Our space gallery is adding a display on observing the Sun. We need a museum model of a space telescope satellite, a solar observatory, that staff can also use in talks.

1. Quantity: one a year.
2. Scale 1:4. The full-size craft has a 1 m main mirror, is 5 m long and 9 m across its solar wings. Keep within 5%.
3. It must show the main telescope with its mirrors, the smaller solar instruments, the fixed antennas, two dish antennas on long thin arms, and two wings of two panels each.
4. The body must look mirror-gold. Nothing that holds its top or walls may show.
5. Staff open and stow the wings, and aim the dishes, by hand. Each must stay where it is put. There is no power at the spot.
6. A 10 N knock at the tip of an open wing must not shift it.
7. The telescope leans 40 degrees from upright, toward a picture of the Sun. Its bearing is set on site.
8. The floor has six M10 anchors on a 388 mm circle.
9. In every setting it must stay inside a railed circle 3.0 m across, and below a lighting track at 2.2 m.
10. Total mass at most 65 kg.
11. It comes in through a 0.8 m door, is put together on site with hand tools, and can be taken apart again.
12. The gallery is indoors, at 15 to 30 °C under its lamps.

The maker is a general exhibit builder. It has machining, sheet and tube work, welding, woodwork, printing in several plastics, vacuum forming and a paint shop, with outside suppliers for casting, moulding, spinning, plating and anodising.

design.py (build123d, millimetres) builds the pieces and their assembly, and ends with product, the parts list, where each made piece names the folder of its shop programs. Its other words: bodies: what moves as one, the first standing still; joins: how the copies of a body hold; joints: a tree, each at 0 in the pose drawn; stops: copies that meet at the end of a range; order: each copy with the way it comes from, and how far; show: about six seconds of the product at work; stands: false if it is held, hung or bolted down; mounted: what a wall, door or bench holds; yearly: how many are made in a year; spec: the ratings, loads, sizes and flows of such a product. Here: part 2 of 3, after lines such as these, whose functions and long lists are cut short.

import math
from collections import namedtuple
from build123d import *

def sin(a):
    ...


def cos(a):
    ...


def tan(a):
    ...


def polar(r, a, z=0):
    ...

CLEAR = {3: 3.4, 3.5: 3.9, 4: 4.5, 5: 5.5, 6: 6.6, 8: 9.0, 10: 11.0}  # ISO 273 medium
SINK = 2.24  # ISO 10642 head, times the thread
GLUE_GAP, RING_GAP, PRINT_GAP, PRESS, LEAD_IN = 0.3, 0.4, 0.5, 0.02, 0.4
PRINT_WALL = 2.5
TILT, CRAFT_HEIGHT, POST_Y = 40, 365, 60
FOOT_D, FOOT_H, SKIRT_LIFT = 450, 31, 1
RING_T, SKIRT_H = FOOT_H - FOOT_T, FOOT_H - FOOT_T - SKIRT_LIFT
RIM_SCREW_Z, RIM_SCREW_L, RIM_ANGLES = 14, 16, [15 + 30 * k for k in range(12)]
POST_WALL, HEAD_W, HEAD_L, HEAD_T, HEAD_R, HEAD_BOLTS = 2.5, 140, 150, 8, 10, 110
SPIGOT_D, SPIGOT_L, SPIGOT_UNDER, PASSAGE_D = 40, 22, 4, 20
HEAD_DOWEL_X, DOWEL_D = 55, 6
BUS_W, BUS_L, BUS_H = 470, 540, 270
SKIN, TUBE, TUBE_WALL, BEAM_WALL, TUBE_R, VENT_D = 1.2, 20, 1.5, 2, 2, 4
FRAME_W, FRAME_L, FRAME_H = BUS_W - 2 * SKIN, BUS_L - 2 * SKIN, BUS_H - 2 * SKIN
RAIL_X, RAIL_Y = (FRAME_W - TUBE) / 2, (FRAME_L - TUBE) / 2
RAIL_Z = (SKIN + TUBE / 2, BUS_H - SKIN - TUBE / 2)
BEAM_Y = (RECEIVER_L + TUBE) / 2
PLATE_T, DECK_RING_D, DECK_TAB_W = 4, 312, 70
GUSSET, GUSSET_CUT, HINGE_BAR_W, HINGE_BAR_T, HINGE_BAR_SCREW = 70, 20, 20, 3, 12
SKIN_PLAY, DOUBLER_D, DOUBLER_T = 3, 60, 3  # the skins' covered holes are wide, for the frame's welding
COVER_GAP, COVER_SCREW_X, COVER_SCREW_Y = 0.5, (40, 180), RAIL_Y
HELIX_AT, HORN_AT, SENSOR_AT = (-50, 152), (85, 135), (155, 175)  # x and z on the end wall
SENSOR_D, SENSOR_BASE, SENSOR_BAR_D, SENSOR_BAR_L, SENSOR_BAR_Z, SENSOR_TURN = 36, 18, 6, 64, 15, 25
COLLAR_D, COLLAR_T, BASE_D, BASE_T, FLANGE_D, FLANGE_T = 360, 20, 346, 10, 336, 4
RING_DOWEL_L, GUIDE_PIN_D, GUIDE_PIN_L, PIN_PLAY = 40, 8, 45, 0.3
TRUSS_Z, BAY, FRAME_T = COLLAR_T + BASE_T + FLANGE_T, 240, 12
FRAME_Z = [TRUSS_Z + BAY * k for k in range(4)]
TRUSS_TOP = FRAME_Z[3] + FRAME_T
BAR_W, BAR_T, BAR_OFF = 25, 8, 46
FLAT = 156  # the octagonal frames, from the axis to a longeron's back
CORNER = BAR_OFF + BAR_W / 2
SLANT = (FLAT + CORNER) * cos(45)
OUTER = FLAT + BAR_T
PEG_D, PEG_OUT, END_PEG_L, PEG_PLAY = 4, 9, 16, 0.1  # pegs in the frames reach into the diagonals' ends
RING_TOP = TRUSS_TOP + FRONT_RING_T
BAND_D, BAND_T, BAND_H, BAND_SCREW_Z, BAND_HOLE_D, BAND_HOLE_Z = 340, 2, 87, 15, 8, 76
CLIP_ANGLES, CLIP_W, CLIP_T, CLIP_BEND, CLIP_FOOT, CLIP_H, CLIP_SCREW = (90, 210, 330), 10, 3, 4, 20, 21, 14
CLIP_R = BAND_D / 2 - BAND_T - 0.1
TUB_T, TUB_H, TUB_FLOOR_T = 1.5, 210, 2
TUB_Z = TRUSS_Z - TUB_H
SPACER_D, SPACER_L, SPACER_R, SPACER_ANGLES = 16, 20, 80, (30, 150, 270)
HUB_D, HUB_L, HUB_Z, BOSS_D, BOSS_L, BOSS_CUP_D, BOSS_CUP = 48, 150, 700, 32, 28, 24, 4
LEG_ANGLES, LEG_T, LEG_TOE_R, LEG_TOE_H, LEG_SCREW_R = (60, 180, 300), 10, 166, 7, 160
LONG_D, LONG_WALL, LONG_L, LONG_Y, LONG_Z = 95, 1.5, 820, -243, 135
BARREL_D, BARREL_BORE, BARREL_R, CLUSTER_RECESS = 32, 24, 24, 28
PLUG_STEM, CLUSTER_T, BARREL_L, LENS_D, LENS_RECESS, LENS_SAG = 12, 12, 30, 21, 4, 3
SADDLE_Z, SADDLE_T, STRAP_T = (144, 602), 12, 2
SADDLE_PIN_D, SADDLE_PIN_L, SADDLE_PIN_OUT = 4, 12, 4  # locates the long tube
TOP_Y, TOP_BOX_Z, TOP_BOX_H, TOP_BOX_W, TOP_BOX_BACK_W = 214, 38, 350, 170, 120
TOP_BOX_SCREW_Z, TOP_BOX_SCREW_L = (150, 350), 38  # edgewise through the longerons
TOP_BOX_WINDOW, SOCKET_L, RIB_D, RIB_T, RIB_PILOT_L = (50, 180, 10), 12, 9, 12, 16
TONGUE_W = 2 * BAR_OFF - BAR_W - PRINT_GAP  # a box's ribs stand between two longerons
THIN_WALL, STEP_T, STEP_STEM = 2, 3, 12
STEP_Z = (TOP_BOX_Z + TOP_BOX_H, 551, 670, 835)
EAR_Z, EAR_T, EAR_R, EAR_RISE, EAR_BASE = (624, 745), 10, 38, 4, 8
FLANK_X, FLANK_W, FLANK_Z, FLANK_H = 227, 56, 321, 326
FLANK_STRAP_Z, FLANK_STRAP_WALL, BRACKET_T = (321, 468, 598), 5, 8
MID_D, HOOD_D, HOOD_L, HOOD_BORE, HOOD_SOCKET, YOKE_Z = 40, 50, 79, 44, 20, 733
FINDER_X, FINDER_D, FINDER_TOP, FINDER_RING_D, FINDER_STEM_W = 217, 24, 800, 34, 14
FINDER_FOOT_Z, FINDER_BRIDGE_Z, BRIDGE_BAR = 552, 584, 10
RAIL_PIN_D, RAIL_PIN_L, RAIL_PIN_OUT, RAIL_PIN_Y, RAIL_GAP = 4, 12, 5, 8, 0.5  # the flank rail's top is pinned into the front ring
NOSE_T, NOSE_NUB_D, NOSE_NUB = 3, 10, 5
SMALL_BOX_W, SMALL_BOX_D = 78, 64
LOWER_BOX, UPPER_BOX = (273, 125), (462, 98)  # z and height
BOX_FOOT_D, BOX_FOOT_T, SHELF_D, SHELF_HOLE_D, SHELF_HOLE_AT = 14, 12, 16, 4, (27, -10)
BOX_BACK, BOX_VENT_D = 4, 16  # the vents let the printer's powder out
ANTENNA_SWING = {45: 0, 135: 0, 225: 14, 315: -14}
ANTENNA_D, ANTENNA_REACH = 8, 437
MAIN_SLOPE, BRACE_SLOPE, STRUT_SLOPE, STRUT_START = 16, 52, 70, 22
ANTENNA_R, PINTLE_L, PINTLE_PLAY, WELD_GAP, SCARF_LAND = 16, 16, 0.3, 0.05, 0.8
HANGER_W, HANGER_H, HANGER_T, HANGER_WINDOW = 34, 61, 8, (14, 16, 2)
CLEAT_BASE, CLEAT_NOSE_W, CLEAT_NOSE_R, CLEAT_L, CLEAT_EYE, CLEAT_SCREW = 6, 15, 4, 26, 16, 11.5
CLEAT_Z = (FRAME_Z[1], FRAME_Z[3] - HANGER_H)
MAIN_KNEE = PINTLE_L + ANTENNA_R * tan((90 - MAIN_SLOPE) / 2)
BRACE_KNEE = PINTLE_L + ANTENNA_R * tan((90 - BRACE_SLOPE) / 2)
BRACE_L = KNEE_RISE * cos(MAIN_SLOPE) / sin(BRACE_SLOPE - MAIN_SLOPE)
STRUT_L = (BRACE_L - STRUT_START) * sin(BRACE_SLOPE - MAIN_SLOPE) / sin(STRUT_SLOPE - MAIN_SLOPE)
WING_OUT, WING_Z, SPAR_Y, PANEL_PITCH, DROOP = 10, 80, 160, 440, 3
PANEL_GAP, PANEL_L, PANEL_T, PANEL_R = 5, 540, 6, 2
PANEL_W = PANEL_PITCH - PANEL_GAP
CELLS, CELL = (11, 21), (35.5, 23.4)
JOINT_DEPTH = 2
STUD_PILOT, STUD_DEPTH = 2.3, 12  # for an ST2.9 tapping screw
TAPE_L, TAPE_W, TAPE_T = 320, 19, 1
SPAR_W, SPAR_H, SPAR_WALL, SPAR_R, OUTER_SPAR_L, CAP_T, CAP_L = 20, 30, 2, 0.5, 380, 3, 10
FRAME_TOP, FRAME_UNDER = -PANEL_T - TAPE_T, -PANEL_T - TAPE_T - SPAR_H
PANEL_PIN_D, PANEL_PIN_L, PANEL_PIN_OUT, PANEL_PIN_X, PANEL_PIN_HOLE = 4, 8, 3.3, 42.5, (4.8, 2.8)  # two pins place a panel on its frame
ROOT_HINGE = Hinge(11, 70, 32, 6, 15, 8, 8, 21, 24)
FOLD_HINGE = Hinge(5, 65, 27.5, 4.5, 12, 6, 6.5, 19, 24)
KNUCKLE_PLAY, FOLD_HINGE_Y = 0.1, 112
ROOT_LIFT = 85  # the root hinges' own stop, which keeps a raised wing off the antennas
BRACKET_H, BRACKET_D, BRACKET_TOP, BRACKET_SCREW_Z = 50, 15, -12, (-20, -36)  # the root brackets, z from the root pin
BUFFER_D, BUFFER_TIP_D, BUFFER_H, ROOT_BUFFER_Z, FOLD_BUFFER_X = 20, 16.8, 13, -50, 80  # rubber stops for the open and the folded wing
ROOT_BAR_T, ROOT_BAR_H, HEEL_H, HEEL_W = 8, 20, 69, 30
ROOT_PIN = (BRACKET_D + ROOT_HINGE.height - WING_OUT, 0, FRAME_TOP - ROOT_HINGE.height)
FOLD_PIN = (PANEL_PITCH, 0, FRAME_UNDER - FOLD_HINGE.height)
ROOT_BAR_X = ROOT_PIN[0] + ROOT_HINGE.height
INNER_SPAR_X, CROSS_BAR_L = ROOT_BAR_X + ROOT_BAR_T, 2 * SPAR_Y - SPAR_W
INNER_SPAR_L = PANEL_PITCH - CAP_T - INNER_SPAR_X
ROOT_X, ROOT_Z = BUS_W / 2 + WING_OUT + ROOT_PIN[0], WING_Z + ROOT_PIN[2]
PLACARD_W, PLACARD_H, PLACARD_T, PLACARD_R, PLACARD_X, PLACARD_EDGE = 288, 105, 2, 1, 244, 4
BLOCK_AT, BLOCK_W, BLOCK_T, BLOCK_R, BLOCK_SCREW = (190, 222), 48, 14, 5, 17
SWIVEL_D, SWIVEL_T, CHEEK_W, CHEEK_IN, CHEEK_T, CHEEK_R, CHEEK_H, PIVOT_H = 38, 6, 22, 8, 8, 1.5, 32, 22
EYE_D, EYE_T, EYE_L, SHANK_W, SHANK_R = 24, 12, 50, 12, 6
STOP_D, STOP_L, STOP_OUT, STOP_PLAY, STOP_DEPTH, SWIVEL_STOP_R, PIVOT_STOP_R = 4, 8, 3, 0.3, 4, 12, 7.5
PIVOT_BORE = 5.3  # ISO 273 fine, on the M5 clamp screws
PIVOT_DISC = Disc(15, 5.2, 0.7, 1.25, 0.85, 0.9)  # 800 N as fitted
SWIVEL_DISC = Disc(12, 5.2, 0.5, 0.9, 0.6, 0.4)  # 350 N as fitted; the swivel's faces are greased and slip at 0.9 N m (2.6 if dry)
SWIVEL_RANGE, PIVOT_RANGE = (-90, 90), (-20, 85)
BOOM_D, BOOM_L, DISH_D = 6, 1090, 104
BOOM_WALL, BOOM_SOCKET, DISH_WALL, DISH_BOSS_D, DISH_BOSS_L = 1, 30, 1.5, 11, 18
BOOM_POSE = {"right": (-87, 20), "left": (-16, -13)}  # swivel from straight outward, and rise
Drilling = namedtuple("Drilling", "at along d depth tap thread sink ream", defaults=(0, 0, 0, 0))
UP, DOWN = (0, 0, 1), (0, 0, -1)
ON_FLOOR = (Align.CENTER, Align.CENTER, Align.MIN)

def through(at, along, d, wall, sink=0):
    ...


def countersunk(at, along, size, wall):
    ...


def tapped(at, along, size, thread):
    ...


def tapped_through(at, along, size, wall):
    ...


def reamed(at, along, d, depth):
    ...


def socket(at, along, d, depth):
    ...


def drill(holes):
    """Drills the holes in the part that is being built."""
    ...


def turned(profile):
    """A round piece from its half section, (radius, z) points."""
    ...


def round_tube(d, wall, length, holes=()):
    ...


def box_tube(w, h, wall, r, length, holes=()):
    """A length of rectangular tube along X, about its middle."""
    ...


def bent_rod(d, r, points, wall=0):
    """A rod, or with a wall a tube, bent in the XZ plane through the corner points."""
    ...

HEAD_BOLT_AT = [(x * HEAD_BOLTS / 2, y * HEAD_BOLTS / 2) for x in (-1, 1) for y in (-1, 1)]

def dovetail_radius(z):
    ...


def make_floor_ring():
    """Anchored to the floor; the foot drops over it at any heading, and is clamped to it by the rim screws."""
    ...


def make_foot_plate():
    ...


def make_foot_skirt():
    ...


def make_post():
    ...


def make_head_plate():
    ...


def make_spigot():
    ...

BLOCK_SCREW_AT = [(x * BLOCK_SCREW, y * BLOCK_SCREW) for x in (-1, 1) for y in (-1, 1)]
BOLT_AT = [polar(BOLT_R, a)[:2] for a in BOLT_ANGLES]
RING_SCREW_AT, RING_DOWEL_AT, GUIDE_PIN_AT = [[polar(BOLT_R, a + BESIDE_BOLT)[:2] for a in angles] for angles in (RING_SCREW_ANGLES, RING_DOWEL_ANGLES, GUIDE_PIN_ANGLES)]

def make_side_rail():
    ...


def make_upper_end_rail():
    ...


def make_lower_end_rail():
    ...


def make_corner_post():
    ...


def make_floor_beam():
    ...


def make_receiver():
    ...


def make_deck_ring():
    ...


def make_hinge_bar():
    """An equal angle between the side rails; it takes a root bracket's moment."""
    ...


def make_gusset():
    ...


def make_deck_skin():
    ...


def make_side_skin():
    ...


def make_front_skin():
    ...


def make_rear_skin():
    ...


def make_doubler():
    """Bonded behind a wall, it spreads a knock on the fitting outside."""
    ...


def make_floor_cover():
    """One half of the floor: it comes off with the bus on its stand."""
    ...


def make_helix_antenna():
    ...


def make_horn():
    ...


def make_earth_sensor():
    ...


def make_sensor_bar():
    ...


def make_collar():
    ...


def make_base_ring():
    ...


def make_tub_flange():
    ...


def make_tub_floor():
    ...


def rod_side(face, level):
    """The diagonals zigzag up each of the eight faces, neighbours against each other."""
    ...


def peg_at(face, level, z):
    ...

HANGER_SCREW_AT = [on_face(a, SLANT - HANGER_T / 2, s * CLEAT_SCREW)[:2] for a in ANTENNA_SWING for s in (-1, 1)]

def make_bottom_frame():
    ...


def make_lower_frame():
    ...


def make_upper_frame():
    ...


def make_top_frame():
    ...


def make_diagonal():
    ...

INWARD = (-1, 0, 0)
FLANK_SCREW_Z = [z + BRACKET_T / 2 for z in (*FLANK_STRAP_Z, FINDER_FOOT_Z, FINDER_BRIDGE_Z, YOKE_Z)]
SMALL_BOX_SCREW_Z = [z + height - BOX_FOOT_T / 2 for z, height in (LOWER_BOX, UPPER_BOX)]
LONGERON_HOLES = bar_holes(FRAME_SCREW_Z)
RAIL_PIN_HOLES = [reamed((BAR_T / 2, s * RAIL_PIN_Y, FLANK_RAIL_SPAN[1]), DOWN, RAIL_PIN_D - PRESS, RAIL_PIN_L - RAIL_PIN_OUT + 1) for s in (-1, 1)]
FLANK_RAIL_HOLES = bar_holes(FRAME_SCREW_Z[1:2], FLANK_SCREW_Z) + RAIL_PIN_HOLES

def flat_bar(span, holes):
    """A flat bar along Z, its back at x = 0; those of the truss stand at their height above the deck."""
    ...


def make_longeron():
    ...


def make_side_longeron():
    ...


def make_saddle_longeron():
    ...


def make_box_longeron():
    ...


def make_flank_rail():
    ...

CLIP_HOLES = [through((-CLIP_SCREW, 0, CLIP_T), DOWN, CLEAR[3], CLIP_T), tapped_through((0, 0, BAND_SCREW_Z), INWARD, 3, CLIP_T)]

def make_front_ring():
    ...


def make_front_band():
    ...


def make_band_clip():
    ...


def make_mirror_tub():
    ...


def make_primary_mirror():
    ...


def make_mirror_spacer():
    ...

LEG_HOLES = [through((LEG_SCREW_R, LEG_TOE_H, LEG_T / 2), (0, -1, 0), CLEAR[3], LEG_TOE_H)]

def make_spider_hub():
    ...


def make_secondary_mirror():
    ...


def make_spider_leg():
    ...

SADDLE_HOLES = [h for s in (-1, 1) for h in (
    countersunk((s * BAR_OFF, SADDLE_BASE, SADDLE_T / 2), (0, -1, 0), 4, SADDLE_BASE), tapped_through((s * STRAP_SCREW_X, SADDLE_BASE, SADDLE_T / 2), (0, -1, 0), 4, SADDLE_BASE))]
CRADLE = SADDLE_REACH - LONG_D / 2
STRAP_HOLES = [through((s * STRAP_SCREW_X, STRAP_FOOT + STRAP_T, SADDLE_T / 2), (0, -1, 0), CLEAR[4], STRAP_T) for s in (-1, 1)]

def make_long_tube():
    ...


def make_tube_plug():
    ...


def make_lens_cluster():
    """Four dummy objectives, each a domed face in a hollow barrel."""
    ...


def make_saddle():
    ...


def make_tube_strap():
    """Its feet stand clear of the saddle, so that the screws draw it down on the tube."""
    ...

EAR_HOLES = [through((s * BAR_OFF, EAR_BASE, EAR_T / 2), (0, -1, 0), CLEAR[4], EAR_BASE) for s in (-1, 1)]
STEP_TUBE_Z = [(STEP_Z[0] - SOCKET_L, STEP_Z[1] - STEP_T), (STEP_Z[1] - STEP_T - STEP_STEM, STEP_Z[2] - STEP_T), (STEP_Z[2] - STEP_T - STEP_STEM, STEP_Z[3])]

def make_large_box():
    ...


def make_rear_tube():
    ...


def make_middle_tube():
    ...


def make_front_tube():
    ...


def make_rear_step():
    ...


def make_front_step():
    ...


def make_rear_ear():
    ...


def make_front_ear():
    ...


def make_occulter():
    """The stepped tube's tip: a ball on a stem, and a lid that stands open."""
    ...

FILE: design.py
# ================================================================ flank instruments; y from the rail's face
FLANK_REACH, FINDER_REACH = FLANK_X - OUTER, FINDER_X - OUTER
BRACKET_HOLE = [tapped((0, 0, BRACKET_T / 2), (0, 1, 0), 4, 10)]
MID_TUBE_Z = (FLANK_Z + FLANK_H - SOCKET_L, YOKE_Z + BRACKET_T + HOOD_SOCKET)
HOOD_PROFILE = [((MID_D + GLUE_GAP) / 2, 0), (HOOD_D / 2, 0), (HOOD_D / 2, HOOD_L - 0.5), (HOOD_D / 2 - 0.5, HOOD_L), (HOOD_BORE / 2, HOOD_L),
                (HOOD_BORE / 2, HOOD_SOCKET), ((MID_D + GLUE_GAP) / 2, HOOD_SOCKET)]
NOSE_STEM_R = (FINDER_D - GLUE_GAP) / 2 - THIN_WALL
NOSE_PROFILE = [(0, -STEP_STEM), (NOSE_STEM_R - 0.5, -STEP_STEM), (NOSE_STEM_R, 0.5 - STEP_STEM), (NOSE_STEM_R, 0), (FINDER_D / 2, 0), (FINDER_D / 2, NOSE_T - 1),
                (FINDER_D / 2 - 1, NOSE_T), (NOSE_NUB_D / 2, NOSE_T), (NOSE_NUB_D / 2, NOSE_T + NOSE_NUB), (0, NOSE_T + NOSE_NUB)]


def make_long_box():
    with BuildPart() as box:
        Box(FLANK_W, FLANK_W, FLANK_H, align=ON_FLOOR)
        with Locations((0, 0, PRINT_WALL)):
            Box(FLANK_W - 2 * PRINT_WALL, FLANK_W - 2 * PRINT_WALL, FLANK_H - 2 * PRINT_WALL, align=ON_FLOOR, mode=Mode.SUBTRACT)
        with Locations((0, 0, FLANK_H - SOCKET_L - PRINT_WALL)):
            Cylinder(MID_D / 2 + PRINT_WALL, SOCKET_L, align=ON_FLOOR)
            Cylinder(MID_D / 2 - 2 * THIN_WALL, SOCKET_L, align=ON_FLOOR, mode=Mode.SUBTRACT)
        with Locations((0, 0, FLANK_H - SOCKET_L)):
            Cylinder((MID_D + PRINT_GAP) / 2, SOCKET_L, align=ON_FLOOR, mode=Mode.SUBTRACT)
        Cylinder(BOX_VENT_D / 2, PRINT_WALL, align=ON_FLOOR, mode=Mode.SUBTRACT)
    return box.part


def make_box_strap():
    with BuildPart() as strap:
        with BuildSketch():
            Rectangle(BAR_W, FLANK_REACH, align=(Align.CENTER, Align.MIN))
            with Locations((0, FLANK_REACH)):
                RectangleRounded(FLANK_W + 2 * FLANK_STRAP_WALL, FLANK_W + 2 * FLANK_STRAP_WALL, 2)
                Rectangle(FLANK_W + RING_GAP, FLANK_W + RING_GAP, mode=Mode.SUBTRACT)
        extrude(amount=BRACKET_T)
        drill(BRACKET_HOLE)
    return strap.part


def finder_carrier(square=False, middle=False):
    """A bar across the rail with a holder for each thin tube, and if `middle`, a ring for the tube between them."""
    eyes = [(s * BAR_OFF, FINDER_REACH) for s in (-1, 1)]
    with BuildPart() as carrier:
        with BuildSketch():
            Rectangle(2 * BAR_OFF + FINDER_STEM_W, BRIDGE_BAR, align=(Align.CENTER, Align.MIN))
            Rectangle(BAR_W, 2 * BRIDGE_BAR, align=(Align.CENTER, Align.MIN))
            with Locations(*[(x, 0) for x, _ in eyes]):
                Rectangle(FINDER_RING_D if square else FINDER_STEM_W, FINDER_REACH + square * FINDER_RING_D / 2, align=(Align.CENTER, Align.MIN))
            with Locations(*eyes):
                if not square:
                    Circle(FINDER_RING_D / 2)
                Circle((FINDER_D + RING_GAP) / 2, mode=Mode.SUBTRACT)
            if middle:
                Rectangle(BAR_W, FLANK_REACH, align=(Align.CENTER, Align.MIN))
                with Locations((0, FLANK_REACH)):
                    Circle(HOOD_D / 2 + 1)
                    Circle((MID_D + PRINT_GAP) / 2, mode=Mode.SUBTRACT)
        extrude(amount=BRACKET_T)
        drill(BRACKET_HOLE)
    return carrier.part


def make_finder_foot():
    return finder_carrier(square=True)


def make_finder_bridge():
    return finder_carrier()


def make_finder_yoke():
    return finder_carrier(middle=True)


def make_finder_tube():
    return round_tube(FINDER_D, THIN_WALL, FINDER_TOP - FINDER_FOOT_Z)


def make_finder_nose():
    return turned(NOSE_PROFILE)


def make_flank_tube():
    return round_tube(MID_D, THIN_WALL, MID_TUBE_Z[1] - MID_TUBE_Z[0])


def make_hood():
    return turned(HOOD_PROFILE)


def small_box(height):
    """It hangs on a foot at its top, which lies across the longerons and reaches in between them as a shelf."""
    stand = (Align.CENTER, Align.MIN, Align.MIN)
    with BuildPart() as box:
        Box(SMALL_BOX_W, SMALL_BOX_D, height, align=stand)
        with BuildSketch(Plane.XY.offset(height)):
            Rectangle(2 * CORNER, BOX_FOOT_D, align=(Align.CENTER, Align.MIN))
            Rectangle(TONGUE_W, SHELF_D, align=(Align.CENTER, Align.MAX))
            with Locations(*[(s * SHELF_HOLE_AT[0], SHELF_HOLE_AT[1]) for s in (-1, 1)]):
                Circle(SHELF_HOLE_D / 2, mode=Mode.SUBTRACT)
        extrude(amount=-BOX_FOOT_T)
        with Locations((0, BOX_BACK, PRINT_WALL)):
            Box(SMALL_BOX_W - 2 * PRINT_WALL, SMALL_BOX_D - BOX_BACK - PRINT_WALL, height - 2 * PRINT_WALL, align=stand, mode=Mode.SUBTRACT)
        with Locations(*[Plane((s * BAR_OFF, 0, height - BOX_FOOT_T / 2), z_dir=(0, 1, 0)) for s in (-1, 1)]):
            Cylinder((CLEAR[4] + PRINT_GAP) / 2, BOX_FOOT_D, align=ON_FLOOR, mode=Mode.SUBTRACT)
        with Locations(*[Plane((s * BAR_W, 0, height / 2), z_dir=(0, 1, 0)) for s in (-1, 1)]):
            Cylinder(BOX_VENT_D / 2, BOX_BACK, align=ON_FLOOR, mode=Mode.SUBTRACT)
    return box.part


def make_lower_box():
    return small_box(LOWER_BOX[1])


def make_upper_box():
    return small_box(UPPER_BOX[1])


# ================================================================ braced antennas
HANGER_HOLES = [h for s in (-1, 1) for h in (
    tapped((s * CLEAT_SCREW, HANGER_H, HANGER_T / 2), (0, -1, 0), 3, 9), tapped_through((s * CLEAT_SCREW, FRAME_T / 2, HANGER_T), DOWN, 3, HANGER_T))]
CLEAT_HOLES = [socket((0, CLEAT_EYE, FRAME_T), DOWN, ANTENNA_D + PINTLE_PLAY, FRAME_T + 1), tapped((0, CLEAT_L, FRAME_T / 2), (0, -1, 0), 4, CLEAT_L - CLEAT_EYE - 2)] + [
    through((s * CLEAT_SCREW, CLEAT_BASE, FRAME_T / 2), (0, -1, 0), CLEAR[3], CLEAT_BASE) for s in (-1, 1)]
MAIN_PATH = [(0, 0), (0, MAIN_KNEE), (ANTENNA_REACH, MAIN_KNEE + ANTENNA_REACH * tan(MAIN_SLOPE))]
Scarf = namedtuple("Scarf", "edge end side angle")


def scarf(x, side, angle):
    """The slanted end of a rod along X that lies against a rod crossing it at x; `side` is +1 at its far end."""
    edge = x - side * (ANTENNA_D / 2 * (1 - cos(angle)) + WELD_GAP) / sin(angle)
    return Scarf(edge, round(edge - side * SCARF_LAND / tan(angle), 1), side, angle)


BRACE_SCARFS = [scarf(BRACE_L, 1, BRACE_SLOPE - MAIN_SLOPE)]
STRUT_SCARFS = [scarf(0, -1, STRUT_SLOPE - BRACE_SLOPE), scarf(STRUT_L, 1, STRUT_SLOPE - MAIN_SLOPE)]
BRACE_PATH = [(-BRACE_KNEE * sin(BRACE_SLOPE), -BRACE_KNEE * cos(BRACE_SLOPE)), (0, 0), (BRACE_SCARFS[0].end, 0)]


def make_hanger():
    with BuildPart() as hanger:
        with BuildSketch():
            Rectangle(HANGER_W, HANGER_H, align=(Align.CENTER, Align.MIN))
            with Locations((0, (HANGER_H + FRAME_T) / 2)):
                RectangleRounded(*HANGER_WINDOW, mode=Mode.SUBTRACT)
        extrude(amount=HANGER_T)
        drill(HANGER_HOLES)
    return hanger.part


def make_cleat():
    with BuildPart() as cleat:
        with BuildSketch() as sketch:
            Rectangle(HANGER_W, CLEAT_BASE, align=(Align.CENTER, Align.MIN))
            Rectangle(CLEAT_NOSE_W, CLEAT_L, align=(Align.CENTER, Align.MIN))
            fillet(sketch.vertices().group_by(Axis.Y)[-1], CLEAT_NOSE_R)
        extrude(amount=FRAME_T)
        drill(CLEAT_HOLES)
    return cleat.part


def grind(scarfs):
    for s in scarfs:
        split(bisect_by=Plane((s.edge, 0, -s.side * ANTENNA_D / 2), z_dir=(s.side * sin(s.angle), 0, s.side * cos(s.angle))), keep=Keep.BOTTOM)


def make_antenna_rod():
    return bent_rod(ANTENNA_D, ANTENNA_R, MAIN_PATH)


def make_antenna_brace():
    blank = bent_rod(ANTENNA_D, ANTENNA_R, BRACE_PATH)
    with BuildPart() as brace:
        add(blank)
        grind(BRACE_SCARFS)
    return brace.part


def make_antenna_strut():
    with BuildPart() as strut:
        with BuildSketch(Plane.YZ.offset(STRUT_SCARFS[0].end)):
            Circle(ANTENNA_D / 2)
        extrude(amount=STRUT_SCARFS[1].end - STRUT_SCARFS[0].end)
        grind(STRUT_SCARFS)
    return strut.part


# ================================================================ wings; x from the middle of the gap before a panel, z from its cell face
PANEL_HOLES = [Drilling((PANEL_GAP / 2, 0, -PANEL_T / 2), (1, 0, 0), STUD_PILOT, STUD_DEPTH)] + [Drilling((PANEL_PIN_X, s * SPAR_Y, -PANEL_T), UP, *PANEL_PIN_HOLE) for s in (-1, 1)]
GRID_X = [PANEL_PITCH / 2 + CELL[0] * (k - CELLS[0] / 2) for k in range(CELLS[0] + 1)]
GRID_Y = [CELL[1] * (k - CELLS[1] / 2) for k in range(CELLS[1] + 1)]
INNER_SPAR_MID, OUTER_SPAR_MID = INNER_SPAR_X + INNER_SPAR_L / 2, CAP_T + OUTER_SPAR_L / 2
INNER_SPAR_HOLE, OUTER_SPAR_HOLE = [[reamed((PANEL_PIN_X - mid, 0, SPAR_H / 2), DOWN, PANEL_PIN_D - PRESS, SPAR_WALL + 2)] for mid in (INNER_SPAR_MID, OUTER_SPAR_MID)]
CROSS_BAR_SPAN = (-CROSS_BAR_L / 2, CROSS_BAR_L / 2)
CROSS_BAR_HOLES = [tapped_through((0, 0, s * FOLD_HINGE_Y + t * FOLD_HINGE.hole_y), (1, 0, 0), 5, BAR_T) for s in (-1, 1) for t in (-1, 1)]
ROOT_BAR_HOLES = [through((s * SPAR_Y + t * ROOT_HINGE.hole_y, -ROOT_HINGE.height - ROOT_HINGE.hole_x, 0), UP, CLEAR[5], ROOT_BAR_T) for s in (-1, 1) for t in (-1, 1)]
BRACKET_LEAF_HOLES = [countersunk((s * ROOT_HINGE.hole_y, -ROOT_HINGE.hole_x, 0), UP, 5, BRACKET_D) for s in (-1, 1)]
BRACKET_BUS_HOLES = [tapped_through((0, z, 0), UP, 5, BRACKET_D) for z in BRACKET_SCREW_Z]


def make_panel():
    """The cells stand as tiles between 90 degree V joints."""
    with BuildPart() as panel:
        with BuildSketch():
            with Locations((PANEL_PITCH / 2, 0)):
                RectangleRounded(PANEL_W, PANEL_L, PANEL_R)
        extrude(amount=-PANEL_T)
        drill(PANEL_HOLES)
        with BuildSketch(Plane.XZ):
            Polygon((0, -JOINT_DEPTH), (JOINT_DEPTH + 1, 1), (0, 1), align=None)
        corner = revolve(axis=Axis.Z, revolution_arc=90, mode=Mode.PRIVATE)
        with Locations(*[Pos(GRID_X[i], GRID_Y[j]) * Rot(0, 0, 90 * k) for k, (i, j) in enumerate(((-1, -1), (0, -1), (0, 0), (-1, 0)))]):
            add(corner, mode=Mode.SUBTRACT)
        for plane, lines, length in ((Plane.YZ.offset(GRID_X[0]), GRID_Y, GRID_X[-1] - GRID_X[0]), (Plane.XZ.offset(GRID_Y[0]), GRID_X, GRID_Y[-1] - GRID_Y[0])):
            with BuildSketch(plane):
                with Locations(*[(v, -JOINT_DEPTH) for v in lines]):
                    Polygon((0, 0), (JOINT_DEPTH + 1, JOINT_DEPTH + 1), (-JOINT_DEPTH - 1, JOINT_DEPTH + 1), align=None)
            extrude(amount=length, mode=Mode.SUBTRACT)
    return panel.part


def make_inner_spar():
    return box_tube(SPAR_W, SPAR_H, SPAR_WALL, SPAR_R, INNER_SPAR_L, INNER_SPAR_HOLE)


def make_outer_spar():
    """It ends short of the tip, so that it clears the root bar when the wing is folded."""
    return box_tube(SPAR_W, SPAR_H, SPAR_WALL, SPAR_R, OUTER_SPAR_L, OUTER_SPAR_HOLE)


def make_cross_bar():
    return flat_bar(CROSS_BAR_SPAN, CROSS_BAR_HOLES)


def make_root_bar():
    """It joins the inner spars and carries the root hinges' leaves; its two heels rest on the buffers."""
    half, seat = ROOT_HINGE.width / 2, ROOT_HINGE.height + ROOT_HINGE.reach
    with BuildPart() as bar:
        with BuildSketch() as sketch:
            Rectangle(2 * SPAR_Y, ROOT_BAR_H, align=(Align.CENTER, Align.MAX))
            with Locations((-SPAR_Y, 0), (SPAR_Y, 0)):
                Polygon((half, 0), (-half, 0), (-half, -seat), (-HEEL_W / 2, -HEEL_H), (HEEL_W / 2, -HEEL_H), (half, -seat), align=None)
            fillet(sketch.vertices().filter_by(lambda v: v.Y < 0 or abs(v.X) > SPAR_Y), ROOT_BAR_T / 2)
        extrude(amount=ROOT_BAR_T)
        drill(ROOT_BAR_HOLES)
    return bar.part


def make_root_bracket():
    """It holds a root hinge off the wall, so that the panel's edge swings down behind the pin."""
    with BuildPart() as bracket:
        with BuildSketch():
            with Locations((0, BRACKET_TOP)):
                Rectangle(ROOT_HINGE.width, BRACKET_H, align=(Align.CENTER, Align.MAX))
        extrude(amount=BRACKET_D)
        drill(BRACKET_LEAF_HOLES + BRACKET_BUS_HOLES)
    return bracket.part


def make_placard():
    with BuildPart() as placard:
        with BuildSketch():
            RectangleRounded(PLACARD_W, PLACARD_H, PLACARD_R)
        extrude(amount=PLACARD_T)
    return placard.part


# ================================================================ dish booms
BLOCK_HOLES = [tapped_through((0, 0, BLOCK_T), DOWN, 5, BLOCK_T)] + [through((x, y, BLOCK_T), DOWN, CLEAR[4], BLOCK_T) for x, y in BLOCK_SCREW_AT]
CHEEK_OUT = CHEEK_IN + CHEEK_T
SWIVEL_HOLES = [through((0, 0, 0), UP, PIVOT_BORE, SWIVEL_T), reamed((0, -SWIVEL_STOP_R, 0), UP, STOP_D - PRESS, SWIVEL_T + 2)]
CHEEK_HOLES = [tapped_through((0, CHEEK_OUT, PIVOT_H), (0, -1, 0), 5, CHEEK_T), reamed((0, CHEEK_OUT, PIVOT_H - PIVOT_STOP_R), (0, -1, 0), STOP_D - PRESS, CHEEK_T + 2)]
EYE_HOLE = [through((0, 0, EYE_T), DOWN, PIVOT_BORE, EYE_T)]
EYE_SOCKET = [socket((EYE_L, 0, EYE_T / 2), INWARD, BOOM_D + 0.1, BOOM_SOCKET)]
SWIVEL_GROOVE = (SWIVEL_STOP_R, SWIVEL_RANGE[0] - 90, SWIVEL_RANGE[1] - 90)
PIVOT_GROOVE = (PIVOT_STOP_R, 270 - PIVOT_RANGE[1], 270 - PIVOT_RANGE[0])


def groove_arc(r, start, end):
    """A stop groove's centre line: it ends short by the pin's play, so that the pin meets its ends at `start` and `end`."""
    short = math.degrees(STOP_PLAY / 2 / r)
    return r, start + short, end - start - 2 * short


def make_boom_block():
    with BuildPart() as block:
        with BuildSketch():
            RectangleRounded(BLOCK_W, BLOCK_W, BLOCK_R)
        extrude(amount=BLOCK_T)
        with BuildSketch(Plane.XY.offset(BLOCK_T)):
            with BuildLine(mode=Mode.PRIVATE) as line:
                CenterArc((0, 0), *groove_arc(*SWIVEL_GROOVE))
            SlotArc(line.edge(), STOP_D + STOP_PLAY)
        extrude(amount=-STOP_DEPTH, mode=Mode.SUBTRACT)
        drill(BLOCK_HOLES)
    return block.part


def make_swivel():
    with BuildPart() as swivel:
        Cylinder(SWIVEL_D / 2, SWIVEL_T, align=ON_FLOOR)
        with BuildSketch():
            with Locations((0, CHEEK_IN)):
                RectangleRounded(CHEEK_W, CHEEK_T, CHEEK_R, align=(Align.CENTER, Align.MIN))
        extrude(amount=CHEEK_H)
        drill(SWIVEL_HOLES + CHEEK_HOLES)
    return swivel.part


def make_boom_eye():
    """Clamped against the swivel's cheek with its top face, which has the stop groove."""
    with BuildPart() as eye:
        with BuildSketch() as sketch:
            Circle(EYE_D / 2)
            Rectangle(EYE_L, SHANK_W, align=(Align.MIN, Align.CENTER))
            fillet(sketch.vertices().filter_by(lambda v: 0 < v.X < EYE_D / 2), SHANK_R)
        extrude(amount=EYE_T)
        with BuildSketch(Plane.XY.offset(EYE_T)):
            with BuildLine(mode=Mode.PRIVATE) as line:
                CenterArc((0, 0), *groove_arc(*PIVOT_GROOVE))
            SlotArc(line.edge(), STOP_D + STOP_PLAY)
        extrude(amount=-STOP_DEPTH, mode=Mode.SUBTRACT)
        drill(EYE_HOLE + EYE_SOCKET)
    return eye.part


def make_boom():
    return round_tube(BOOM_D, BOOM_WALL, BOOM_L)


def make_dish():
    """A hollow hemisphere with its pole at the origin, open toward +Z."""
    r = DISH_D / 2
    with BuildPart() as dish:
        with BuildSketch(Plane.XZ):
            with Locations((0, r)):
                Circle(r)
                Circle(r - DISH_WALL, mode=Mode.SUBTRACT)
            with Locations((0, DISH_WALL / 2)):
                Rectangle(DISH_BOSS_D / 2, DISH_BOSS_L + PRINT_WALL - DISH_WALL / 2, align=Align.MIN)
            Rectangle(r + 1, r, align=Align.MIN, mode=Mode.INTERSECT)
            Rectangle((BOOM_D + PRINT_GAP) / 2, DISH_BOSS_L, align=Align.MIN, mode=Mode.SUBTRACT)
        revolve(axis=Axis.Z)
    return dish.part


# ================================================================ standard parts
KEY = {3: 2, 4: 2.5, 5: 3, 6: 4, 8: 5}
BUTTON_HEAD = {3: (5.7, 1.65), 4: (7.6, 2.2), 5: (9.5, 2.75), 8: (14, 4.4)}  # ISO 7380
CAP_HEAD = {3: (5.5, 2.5), 4: (7, 3), 5: (8.5, 4), 6: (10, 5), 8: (13, 6)}  # ISO 4762, with its key
PAN_HEAD = {2.9: (5.5, 2.4), 3.5: (6.65, 2.9)}
TIP_CHAMFER = 0.12  # times the thread


def screw(size, length, head, key=0):
    """The shank points to -Z; `head` is its half section from the shank outward and over to the axis."""
    tip = TIP_CHAMFER * size
    with BuildPart() as part:
        add(turned([(0, -length), (size / 2 - tip, -length), (size / 2, tip - length), *head]))
        if key:
            with BuildSketch(Plane.XY.offset(head[-1][1])):
                RegularPolygon(key / 2, 6, major_radius=False)
            extrude(amount=-0.35 * size, mode=Mode.SUBTRACT)
    return part.part


def cap_screw(size, length):
    d, key = CAP_HEAD[size]
    return screw(size, length, [(size / 2, 0), (d / 2, 0), (d / 2, 0.9 * size), (d / 2 - 0.1 * size, size), (0, size)], key)


def button_screw(size, length):
    d, h = BUTTON_HEAD[size]
    return screw(size, length, [(size / 2, 0), (d / 2, 0), (d / 2, 0.15 * h), (0.45 * d, 0.4 * h), (0.36 * d, 0.72 * h), (0.22 * d, h), (0, h)], KEY[size])


def sunk_screw(size, length):
    return screw(size, length, [(size / 2, (1 - SINK) * size / 2), (SINK * size / 2, 0), (0, 0)], KEY[size])


def set_screw(size, length):
    return screw(size, length, [(size / 2, 0), (0, 0)], size / 2)


def tapping_screw(size, length):
    d, h = PAN_HEAD[size]
    return turned([(0, -length), (0.1 * size, -length), (size / 2, 0.8 * size - length), (size / 2, 0), (d / 2, 0), (d / 2, 0.58 * h), (0.33 * d, h), (0, h)])


def dowel(d, length):
    c = d / 10
    return turned([(0, 0), (d / 2 - c, 0), (d / 2, c), (d / 2, length - c), (d / 2 - c, length), (0, length)])


def disc_spring(disc):
    return round_tube(disc.d, (disc.d - disc.bore) / 2, disc.fitted)


def foam_tape():
    with BuildPart() as tape:
        Box(TAPE_L, TAPE_W, TAPE_T, align=ON_FLOOR)
    return tape.part


def rubber_foot():
    return turned([(0, 0), (0, -BUFFER_H), (BUFFER_TIP_D / 2, -BUFFER_H), (BUFFER_D / 2, 0)])


def spar_cap():  # its ribs are not drawn
    with BuildPart() as cap:
        Box(SPAR_H, SPAR_W, CAP_T, align=ON_FLOOR)
        with BuildSketch():
            Rectangle(SPAR_H - 2 * SPAR_WALL, SPAR_W - 2 * SPAR_WALL)
            Rectangle(SPAR_H - 4 * SPAR_WALL, SPAR_W - 4 * SPAR_WALL, mode=Mode.SUBTRACT)
        extrude(amount=-CAP_L)
    return cap.part


def leaf_holes(hinge):
    """A root hinge is screwed on from behind, a fold hinge from the front."""
    spots = [(hinge.hole_x, s * hinge.hole_y, hinge.height - hinge.leaf) for s in (-1, 1)]
    return [tapped_through(p, UP, 5, hinge.leaf) if hinge is ROOT_HINGE else countersunk(p, UP, 5, hinge.leaf) for p in spots]


def hinge_leaf(hinge, moving, stop=0):
    """One leaf along +X from the pin, its seat upward. The moving one has the middle knuckle, and a lug if it stops at an angle."""
    notch, middle = hinge.height + 0.5, hinge.width / 2  # the friction clips inside the knuckle are not drawn
    with BuildPart() as leaf:
        with BuildSketch(Plane.XZ):
            Circle(hinge.knuckle / 2)
            with Locations((0, hinge.height)):
                Rectangle(hinge.reach, hinge.leaf, align=(Align.MIN, Align.MAX))
            if stop:
                Rectangle(notch, hinge.height, rotation=-stop, align=(Align.MIN, Align.MAX))
        extrude(amount=hinge.width / 2, both=True)
        with Locations(*[(0, y) for y in ((-middle, middle) if moving else (0,))]):
            Box(2 * notch, middle + KNUCKLE_PLAY, 4 * notch, mode=Mode.SUBTRACT)
        with BuildSketch(Plane.XZ):
            Circle((hinge.pin + moving * KNUCKLE_PLAY) / 2)
        extrude(amount=hinge.width / 2, both=True, mode=Mode.SUBTRACT if moving else Mode.ADD)
        drill(leaf_holes(hinge))
    return leaf.part


# ================================================================ places
CRAFT = Pos(0, POST_Y, CRAFT_HEIGHT) * Rot(TILT, 0, 0)
DECK = CRAFT * Pos(0, 0, BUS_H)
SIDES = {"right": 0, "left": 180}


def turn(angle):
    return Rot(0, 0, angle)


def facing(at, way):
    """A place at `at` whose Z points along `way`: for screws, away from the work."""
    return Plane(at, z_dir=way).location


def back(hole, out=0):
    """The place of a screw that goes into a drilled hole, its head `out` before the mouth."""
    return facing(Vector(hole.at) - Vector(hole.along) * out, -Vector(hole.along))


def wall(angle, out):
    """A wall's place on the bus: X to the right as seen from outside, Y up, Z outward along `angle`."""
    return CRAFT * turn(angle + 90) * Pos(0, -out, 0) * Rot(90, 0, 0)


def on_truss(angle, z, out=OUTER):
    """A bracket's place: Y outward along `angle` from the face at `out`."""
    return DECK * turn(angle - 90) * Pos(0, out, z)


def bar_place(angle, offset=0):
    return DECK * turn(angle) * Pos(FLAT, offset, 0)


FRONT_WALL, REAR_WALL = wall(270, FRAME_L / 2), wall(90, FRAME_L / 2)
FITTINGS = [FRONT_WALL * Pos(*HELIX_AT, SKIN), REAR_WALL * Pos(*HELIX_AT, SKIN), FRONT_WALL * Pos(*HORN_AT, SKIN), FRONT_WALL * Pos(*SENSOR_AT, SKIN) * turn(SENSOR_TURN)]
HEAD = CRAFT * Pos(0, 0, SKIN - HEAD_T)
LONGERONS = {a: [bar_place(a, s * BAR_OFF) for s in (-1, 1)] for a in (0, 90, 180, 270)}
DIAGONALS = [DECK * Pos(peg_at(k, bay, FRAME_Z[bay] + FRAME_T)) * turn(45 * k - 90 * rod_side(k, bay)) for bay in range(3) for k in range(8)]
PEGS = [[DECK * Pos(peg_at(k, level, z - PEG_OUT if level else z + FRAME_T + PEG_OUT - END_PEG_L)) for k in range(8)] for level, z in enumerate(FRAME_Z)]
RIM_SCREW_R = dovetail_radius(RIM_SCREW_Z + 8 * (0.5 - TIP_CHAMFER)) + RIM_SCREW_L
CLIPS = [DECK * turn(a) * Pos(CLIP_R, 0, RING_TOP) for a in CLIP_ANGLES]
LEGS = [DECK * turn(a) * Pos(0, LEG_T / 2, RING_TOP) * Rot(90, 0, 0) for a in LEG_ANGLES]
SADDLES = [on_truss(270, z) for z in SADDLE_Z]
EARS = [on_truss(90, z) for z in EAR_Z]
HANGERS = [DECK * turn(a + 90) * Pos(0, HANGER_T - SLANT, CLEAT_Z[1]) * Rot(90, 0, 0) for a in ANTENNA_SWING]
CLEATS = [on_truss(a, z, SLANT) for z in CLEAT_Z for a in ANTENNA_SWING]
ANTENNAS = [DECK * Pos(polar(SLANT + CLEAT_EYE, a)) * turn(a + swing) for a, swing in ANTENNA_SWING.items()]
BRACES = [p * Pos(0, 0, CLEAT_Z[0] + BRACE_KNEE) * Rot(0, -BRACE_SLOPE, 0) for p in ANTENNAS]
ROOTS = [CRAFT * turn(a) * Pos(ROOT_X, 0, ROOT_Z) for a in SIDES.values()]
INNERS = [p * Rot(0, DROOP, 0) * Pos(-Vector(ROOT_PIN)) for p in ROOTS]
FOLDS = [p * Pos(FOLD_PIN) for p in INNERS]
OUTERS = [p * Rot(0, DROOP, 0) * Pos(0, 0, -FOLD_PIN[2]) for p in FOLDS]
BLOCKS = [DECK * Pos(cos(a) * BLOCK_AT[0], BLOCK_AT[1], 0) * turn(a) for a in SIDES.values()]
SWIVELS = [p * Pos(0, 0, BLOCK_T) * turn(BOOM_POSE[side][0]) for p, side in zip(BLOCKS, SIDES)]
EYES = [p * Pos(0, CHEEK_OUT + EYE_T, PIVOT_H) * Rot(90, 0, 0) * turn(BOOM_POSE[side][1]) for p, side in zip(SWIVELS, SIDES)]
BOOMS = [p * Pos(EYE_L - BOOM_SOCKET, 0, EYE_T / 2) * Rot(0, 90, 0) for p in EYES]


def pairs(places, y=SPAR_Y):
    """Both spars of each panel, or both hinges on each line."""
    return [p * Pos(0, s * y, 0) for p in places for s in (-1, 1)]


ACROSS = Plane.YZ.location  # a plate across the wing: X along the hinge line, Y up, Z outward
ROOT_BRACKETS = [p * Pos(-BRACKET_D - ROOT_HINGE.height, 0, 0) * ACROSS for p in pairs(ROOTS)]
ROOT_BARS = [p * Pos(ROOT_BAR_X, 0, FRAME_TOP) * ACROSS for p in INNERS]

FOLD_LEAVES = [p * turn(180) for p in pairs(FOLDS, FOLD_HINGE_Y)] + [p * Rot(0, DROOP, 0) for p in pairs(FOLDS, FOLD_HINGE_Y)]
CROSS_BARS = [p * Plane((x, 0, FRAME_UNDER), x_dir=UP, z_dir=(0, 1, 0)).location for places, x in ((INNERS, PANEL_PITCH - FOLD_HINGE.hole_x), (OUTERS, FOLD_HINGE.hole_x)) for p in places]
SPAR_Z = FRAME_TOP - SPAR_H / 2
SPAR_ENDS = [p * Pos(x, 0, SPAR_Z) * Rot(0, 90 * out, 0) for places, x, out in ((INNERS, PANEL_PITCH - CAP_T, 1), (OUTERS, CAP_T, -1), (OUTERS, CAP_T + OUTER_SPAR_L, 1)) for p in pairs(places)]

if __name__ == "__main__":
    side_rail, upper_end_rail, lower_end_rail, corner_post, floor_beam = make_side_rail(), make_upper_end_rail(), make_lower_end_rail(), make_corner_post(), make_floor_beam()
    hinge_bar, gusset, side_skin, doubler, floor_cover, helix_antenna = make_hinge_bar(), make_gusset(), make_side_skin(), make_doubler(), make_floor_cover(), make_helix_antenna()
    diagonal, longeron, side_longeron, saddle_longeron, box_longeron = make_diagonal(), make_longeron(), make_side_longeron(), make_saddle_longeron(), make_box_longeron()
    band_clip, spacer, leg, saddle, strap, box_strap = make_band_clip(), make_mirror_spacer(), make_spider_leg(), make_saddle(), make_tube_strap(), make_box_strap()
    finder_tube, finder_nose, hanger, cleat = make_finder_tube(), make_finder_nose(), make_hanger(), make_cleat()
    antenna_rod, antenna_brace, antenna_strut = make_antenna_rod(), make_antenna_brace(), make_antenna_strut()
    panel, inner_spar, outer_spar, cross_bar, root_bar, root_bracket = make_panel(), make_inner_spar(), make_outer_spar(), make_cross_bar(), make_root_bar(), make_root_bracket()
    root_fixed, root_moving, fold_fixed, fold_moving = hinge_leaf(ROOT_HINGE, False), hinge_leaf(ROOT_HINGE, True, ROOT_LIFT), hinge_leaf(FOLD_HINGE, False), hinge_leaf(FOLD_HINGE, True)
    block, swivel, eye, boom, dish = make_boom_block(), make_swivel(), make_boom_eye(), make_boom(), make_dish()
    m3x6, m3x8, m3x12, m4x10, m4x16, m4x16_sunk = button_screw(3, 6), button_screw(3, 8), button_screw(3, 12), button_screw(4, 10), button_screw(4, 16), sunk_screw(4, 16)
    m3x25_sunk, m4x20_sunk, m4x6_set, m5x16, m5x20, m6x50 = sunk_screw(3, 25), sunk_screw(4, 20), set_screw(4, 6), cap_screw(5, 16), cap_screw(5, 20), cap_screw(6, 50)
    m8x16, m8x16_cap, st29, st35_short, st35_long = button_screw(8, RIM_SCREW_L), cap_screw(8, 16), tapping_screw(2.9, 9.5), tapping_screw(3.5, 9.5), tapping_screw(3.5, TOP_BOX_SCREW_L)
    m4x20, m4x40_sunk, m5x12, m5x12_sunk, m5x20_sunk = button_screw(4, 20), sunk_screw(4, 40), cap_screw(5, 12), sunk_screw(5, 12), sunk_screw(5, 20)
    end_peg, middle_peg, panel_pin, stop_pin = dowel(PEG_D, END_PEG_L), dowel(PEG_D, FRAME_T + 2 * PEG_OUT), dowel(PANEL_PIN_D, PANEL_PIN_L), dowel(STOP_D, STOP_L)
    tape, buffer, cap, swivel_spring, pivot_spring = foam_tape(), rubber_foot(), spar_cap(), disc_spring(SWIVEL_DISC), disc_spring(PIVOT_DISC)
    assembly = Compound(children=[
        Pos(0, 0, 0) * make_floor_ring(),  # Floor ring-1
        Pos(0, 0, RING_T) * make_foot_plate(),  # Foot plate-1
        Pos(0, 0, SKIRT_LIFT) * make_foot_skirt(),  # Foot skirt-1
        Pos(0, POST_Y, FOOT_H) * make_post(),  # Post-1
        HEAD * make_head_plate(),  # Head plate-1
        HEAD * Pos(0, 0, -SPIGOT_UNDER) * make_spigot(),  # Spigot-1
        HEAD * Pos(HEAD_DOWEL_X, 0, 0) * dowel(DOWEL_D, 16),  # Head dowel-1
        *[facing(polar(RIM_SCREW_R, a, RIM_SCREW_Z), polar(1, a)) * m8x16 for a in RIM_ANGLES],  # Rim screw
        *[HEAD * facing((x, y, 0), DOWN) * m8x16_cap for x, y in HEAD_BOLT_AT],  # Head screw
        *[CRAFT * Pos(s * RAIL_X, 0, z) * turn(90) * side_rail for z in RAIL_Z for s in (1, -1)],  # Side rail
        *[CRAFT * Pos(0, s * RAIL_Y, RAIL_Z[0]) * lower_end_rail for s in (-1, 1)],  # Lower end rail
        *[CRAFT * Pos(0, s * RAIL_Y, RAIL_Z[1]) * Rot(180, 0, 0) * upper_end_rail for s in (-1, 1)],  # Upper end rail
        *[CRAFT * Pos(x * RAIL_X, y * RAIL_Y, BUS_H / 2) * Rot(0, -90 * x, 0) * corner_post for x in (1, -1) for y in (-1, 1)],  # Corner post
        *[CRAFT * Pos(0, s * BEAM_Y, RAIL_Z[0]) * floor_beam for s in (-1, 1)],  # Floor beam
        CRAFT * Pos(0, 0, SKIN) * make_receiver(),  # Receiver-1
        DECK * Pos(0, 0, -SKIN - PLATE_T) * make_deck_ring(),  # Deck ring-1
        *[wall(a, FRAME_W / 2) * Pos(s * SPAR_Y - HINGE_BAR_SCREW, BUS_H / 2, 0) * Rot(-90, 0, 0) * hinge_bar for a in SIDES.values() for s in (-1, 1)],  # Hinge bar
        DECK * Pos(*BLOCK_AT, -SKIN - PLATE_T) * gusset,  # Gusset-1
        DECK * Pos(-BLOCK_AT[0], BLOCK_AT[1], -SKIN) * Rot(0, 180, 0) * gusset,  # Gusset-2
        DECK * Pos(0, 0, -SKIN) * make_deck_skin(),  # Deck skin-1
        *[wall(a, FRAME_W / 2) * side_skin for a in SIDES.values()],  # Side skin
        FRONT_WALL * make_front_skin(),  # Front skin-1
        REAR_WALL * make_rear_skin(),  # Rear skin-1
        *[CRAFT * turn(a) * floor_cover for a in SIDES.values()],  # Floor cover
        *[CRAFT * turn(a) * facing((x, s * COVER_SCREW_Y, 0), DOWN) * st35_short for a in SIDES.values() for x in COVER_SCREW_X for s in (-1, 1)],  # Cover screw
        *[p * helix_antenna for p in FITTINGS[:2]],  # Helix antenna
        FITTINGS[2] * make_horn(),  # Horn-1
        FITTINGS[3] * make_earth_sensor(),  # Earth sensor-1
        FITTINGS[3] * facing((0, 0, SENSOR_BAR_Z), (1, 0, 0)) * make_sensor_bar(),  # Sensor bar-1
        *[p * Pos(0, 0, -SKIN - DOUBLER_T) * doubler for p in FITTINGS],  # Doubler
        *[p * facing((0, 0, -SKIN - DOUBLER_T), DOWN) * m4x10 for p in FITTINGS],  # Fitting screw
        DECK * make_collar(),  # Collar-1
        *[DECK * facing((x, y, TRUSS_Z - LEAD_IN), DOWN) * dowel(DOWEL_D, RING_DOWEL_L) for x, y in RING_DOWEL_AT],  # Ring dowel
        DECK * Pos(0, 0, COLLAR_T) * make_base_ring(),  # Base ring-1
        DECK * Pos(0, 0, COLLAR_T + BASE_T) * make_tub_flange(),  # Tub flange-1
        DECK * Pos(0, 0, TUB_Z - TUB_FLOOR_T) * make_tub_floor(),  # Tub floor-1
        *[DECK * Pos(polar(SPACER_R, a, TUB_Z)) * spacer for a in SPACER_ANGLES],  # Mirror spacer
        *[DECK * facing(polar(SPACER_R, a, TUB_Z - TUB_FLOOR_T), DOWN) * m5x12 for a in SPACER_ANGLES],  # Spacer screw
        DECK * Pos(0, 0, TUB_Z + SPACER_L) * make_primary_mirror(),  # Primary mirror-1
        DECK * Pos(0, 0, TUB_Z) * make_mirror_tub(),  # Mirror tub-1
        *[DECK * Pos(x, y, TRUSS_Z) * m4x40_sunk for x, y in RING_SCREW_AT],  # Ring screw
        *[DECK * facing((x, y, -SKIN - PLATE_T), DOWN) * m6x50 for x, y in BOLT_AT],  # Telescope screw
        *[DECK * Pos(x, y, TRUSS_Z + FRAME_T - GUIDE_PIN_L) * dowel(GUIDE_PIN_D, GUIDE_PIN_L) for x, y in GUIDE_PIN_AT],  # Guide pin
        DECK * Pos(0, 0, FRAME_Z[0]) * make_bottom_frame(),  # Bottom frame-1
        DECK * Pos(0, 0, FRAME_Z[1]) * make_lower_frame(),  # Lower frame-1
        DECK * Pos(0, 0, FRAME_Z[2]) * make_upper_frame(),  # Upper frame-1
        DECK * Pos(0, 0, FRAME_Z[3]) * make_top_frame(),  # Top frame-1
        *[p * diagonal for p in DIAGONALS],  # Diagonal
        *[p * end_peg for p in PEGS[0] + PEGS[3]],  # End peg
        *[p * middle_peg for p in PEGS[1] + PEGS[2]],  # Middle peg
        *[p * side_longeron for p in LONGERONS[0]],  # Side longeron
        *[p * longeron for p in LONGERONS[180]],  # Longeron
        *[p * box_longeron for p in LONGERONS[90]],  # Box longeron
        *[p * saddle_longeron for p in LONGERONS[270]],  # Saddle longeron
        *[p * back(h) * m4x16_sunk for a in (0, 180, 90, 270) for p in LONGERONS[a] for h in LONGERON_HOLES],  # Longeron screw
        bar_place(180) * make_flank_rail(),  # Flank rail-1
        bar_place(180) * back(FLANK_RAIL_HOLES[0]) * m4x16_sunk,  # Rail screw-1
        *[bar_place(180) * back(h, RAIL_PIN_OUT - RAIL_PIN_L) * dowel(RAIL_PIN_D, RAIL_PIN_L) for h in RAIL_PIN_HOLES],  # Rail pin
        DECK * Pos(0, 0, TRUSS_TOP) * make_front_ring(),  # Front ring-1
        *[DECK * Pos(x, y, RING_TOP) * m3x25_sunk for x, y in HANGER_SCREW_AT],  # Hanger screw
        DECK * Pos(0, 0, RING_TOP) * make_front_band(),  # Front band-1
        *[p * band_clip for p in CLIPS],  # Band clip
        *[p * back(CLIP_HOLES[0]) * m3x8 for p in CLIPS],  # Clip screw
        *[DECK * facing(polar(BAND_D / 2, a, RING_TOP + BAND_SCREW_Z), polar(1, a)) * m3x6 for a in CLIP_ANGLES],  # Band screw
        DECK * Pos(0, 0, HUB_Z) * make_spider_hub(),  # Spider hub-1
        DECK * Pos(0, 0, HUB_Z) * make_secondary_mirror(),  # Secondary mirror-1
        *[p * leg for p in LEGS],  # Spider leg
        *[p * back(LEG_HOLES[0]) * m3x12 for p in LEGS],  # Leg screw
        DECK * Pos(0, LONG_Y, LONG_Z) * make_long_tube(),  # Long tube-1
        DECK * Pos(0, LONG_Y, LONG_Z) * make_tube_plug(),  # Tube plug-1
        DECK * Pos(0, LONG_Y, LONG_Z + LONG_L - CLUSTER_RECESS - BARREL_L - CLUSTER_T) * make_lens_cluster(),  # Lens cluster-1
        *[p * saddle for p in SADDLES],  # Saddle
        *[p * back(h) * m4x20_sunk for p in SADDLES for h in SADDLE_HOLES if not h.tap],  # Saddle screw
        *[p * facing((0, CRADLE + SADDLE_PIN_OUT, SADDLE_T / 2), (0, -1, 0)) * dowel(SADDLE_PIN_D, SADDLE_PIN_L) for p in SADDLES],  # Saddle pin
        *[p * strap for p in SADDLES],  # Tube strap
        *[p * back(h) * m4x10 for p in SADDLES for h in STRAP_HOLES],  # Strap screw
        on_truss(90, TOP_BOX_Z) * make_large_box(),  # Large box-1
        *[p * facing((BAR_T / 2, s * BAR_W / 2, z), (0, s, 0)) * st35_long for p, s in zip(LONGERONS[90], (-1, 1)) for z in TOP_BOX_SCREW_Z],  # Box screw
        DECK * Pos(0, TOP_Y, STEP_TUBE_Z[0][0]) * make_rear_tube(),  # Rear tube-1
        DECK * Pos(0, TOP_Y, STEP_TUBE_Z[0][1]) * make_rear_step(),  # Rear step-1
        DECK * Pos(0, TOP_Y, STEP_TUBE_Z[1][0]) * make_middle_tube(),  # Middle tube-1
        DECK * Pos(0, TOP_Y, STEP_TUBE_Z[1][1]) * make_front_step(),  # Front step-1
        DECK * Pos(0, TOP_Y, STEP_TUBE_Z[2][0]) * make_front_tube(),  # Front tube-1
        DECK * Pos(0, TOP_Y, STEP_Z[3]) * make_occulter(),  # Occulter-1
        EARS[0] * make_rear_ear(),  # Rear ear-1
        EARS[1] * make_front_ear(),  # Front ear-1
        *[p * back(h) * m4x16 for p in EARS for h in EAR_HOLES],  # Ear screw
        on_truss(0, LOWER_BOX[0]) * make_lower_box(),  # Lower box-1
        on_truss(0, UPPER_BOX[0]) * make_upper_box(),  # Upper box-1
        *[p * facing((BAR_T + BOX_FOOT_D, 0, z), (1, 0, 0)) * m4x20 for p in LONGERONS[0] for z in SMALL_BOX_SCREW_Z],  # Small box screw
        DECK * Pos(-FLANK_X, 0, FLANK_Z) * make_long_box(),  # Long box-1
        *[on_truss(180, z) * box_strap for z in FLANK_STRAP_Z],  # Box strap
        on_truss(180, FINDER_FOOT_Z) * make_finder_foot(),  # Finder foot-1
        on_truss(180, FINDER_BRIDGE_Z) * make_finder_bridge(),  # Finder bridge-1
        on_truss(180, YOKE_Z) * make_finder_yoke(),  # Finder yoke-1
        *[bar_place(180) * facing((0, 0, z), INWARD) * m4x16 for z in FLANK_SCREW_Z],  # Flank screw
        DECK * Pos(-FLANK_X, 0, MID_TUBE_Z[0]) * make_flank_tube(),  # Flank tube-1
        DECK * Pos(-FLANK_X, 0, YOKE_Z + BRACKET_T) * make_hood(),  # Hood-1
        *[DECK * Pos(-FINDER_X, s * BAR_OFF, FINDER_FOOT_Z) * finder_tube for s in (-1, 1)],  # Finder tube
        *[DECK * Pos(-FINDER_X, s * BAR_OFF, FINDER_TOP) * finder_nose for s in (-1, 1)],  # Finder nose
        *[p * hanger for p in HANGERS],  # Hanger
        *[p * cleat for p in CLEATS],  # Cleat
        *[p * back(h) * m3x12 for p in CLEATS for h in CLEAT_HOLES[2:]],  # Cleat screw
        *[p * back(CLEAT_HOLES[1]) * m4x6_set for p in CLEATS],  # Set screw
        *[p * Pos(0, 0, CLEAT_Z[1]) * antenna_rod for p in ANTENNAS],  # Antenna rod
        *[p * antenna_brace for p in BRACES],  # Antenna brace
        *[p * Pos(STRUT_START, 0, 0) * Rot(0, BRACE_SLOPE - STRUT_SLOPE, 0) * antenna_strut for p in BRACES],  # Antenna strut
        *[p * root_bracket for p in ROOT_BRACKETS],  # Root bracket
        *[p * back(h, SKIN + HINGE_BAR_T) * m5x16 for p in ROOT_BRACKETS for h in BRACKET_BUS_HOLES],  # Root screw
        *[p * back(h) * m5x20_sunk for p in ROOT_BRACKETS for h in BRACKET_LEAF_HOLES],  # Leaf screw
        *[p * facing((0, ROOT_BUFFER_Z, BRACKET_D), DOWN) * buffer for p in ROOT_BRACKETS],  # Root buffer
        *[p * turn(180) * Rot(0, 90, 0) * root_fixed for p in pairs(ROOTS)],  # Root hinge fixed leaf
        *[p * Rot(0, 90 + DROOP, 0) * root_moving for p in pairs(ROOTS)],  # Root hinge moving leaf
        *[p * root_bar for p in ROOT_BARS],  # Root bar
        *[p * Pos(*h.at[:2], ROOT_BAR_T) * m5x16 for p in ROOT_BARS for h in ROOT_BAR_HOLES],  # Wing screw
        *[p * Pos(INNER_SPAR_MID, 0, SPAR_Z) * inner_spar for p in pairs(INNERS)],  # Inner spar
        *[p * Pos(OUTER_SPAR_MID, 0, SPAR_Z) * outer_spar for p in pairs(OUTERS)],  # Outer spar
        *[p * cross_bar for p in CROSS_BARS],  # Cross bar
        *[p * cap for p in SPAR_ENDS],  # Spar cap
        *[p * fold_fixed for p in FOLD_LEAVES[:4]],  # Fold hinge fixed leaf
        *[p * fold_moving for p in FOLD_LEAVES[4:]],  # Fold hinge moving leaf
        *[p * back(h) * m5x12_sunk for p in FOLD_LEAVES for h in leaf_holes(FOLD_HINGE)],  # Fold screw
        *[p * Pos(FOLD_BUFFER_X, 0, FRAME_UNDER) * buffer for p in pairs(INNERS)],  # Fold buffer
        *[p * Pos(PANEL_PIN_X, 0, FRAME_TOP + PANEL_PIN_OUT - PANEL_PIN_L) * panel_pin for p in pairs(INNERS + OUTERS)],  # Panel pin
        *[p * Pos(PANEL_PITCH / 2, 0, FRAME_TOP) * tape for p in pairs(INNERS + OUTERS)],  # Panel tape
        *[p * panel for p in INNERS],  # Inner panel
        *[p * panel for p in OUTERS],  # Outer panel
        *[p * back(PANEL_HOLES[0]) * st29 for p in INNERS + OUTERS],  # Edge stud
        INNERS[1] * Pos(PLACARD_X, (PANEL_L - PLACARD_H) / 2 - PLACARD_EDGE, 0) * make_placard(),  # Placard-1
        *[p * block for p in BLOCKS],  # Boom block
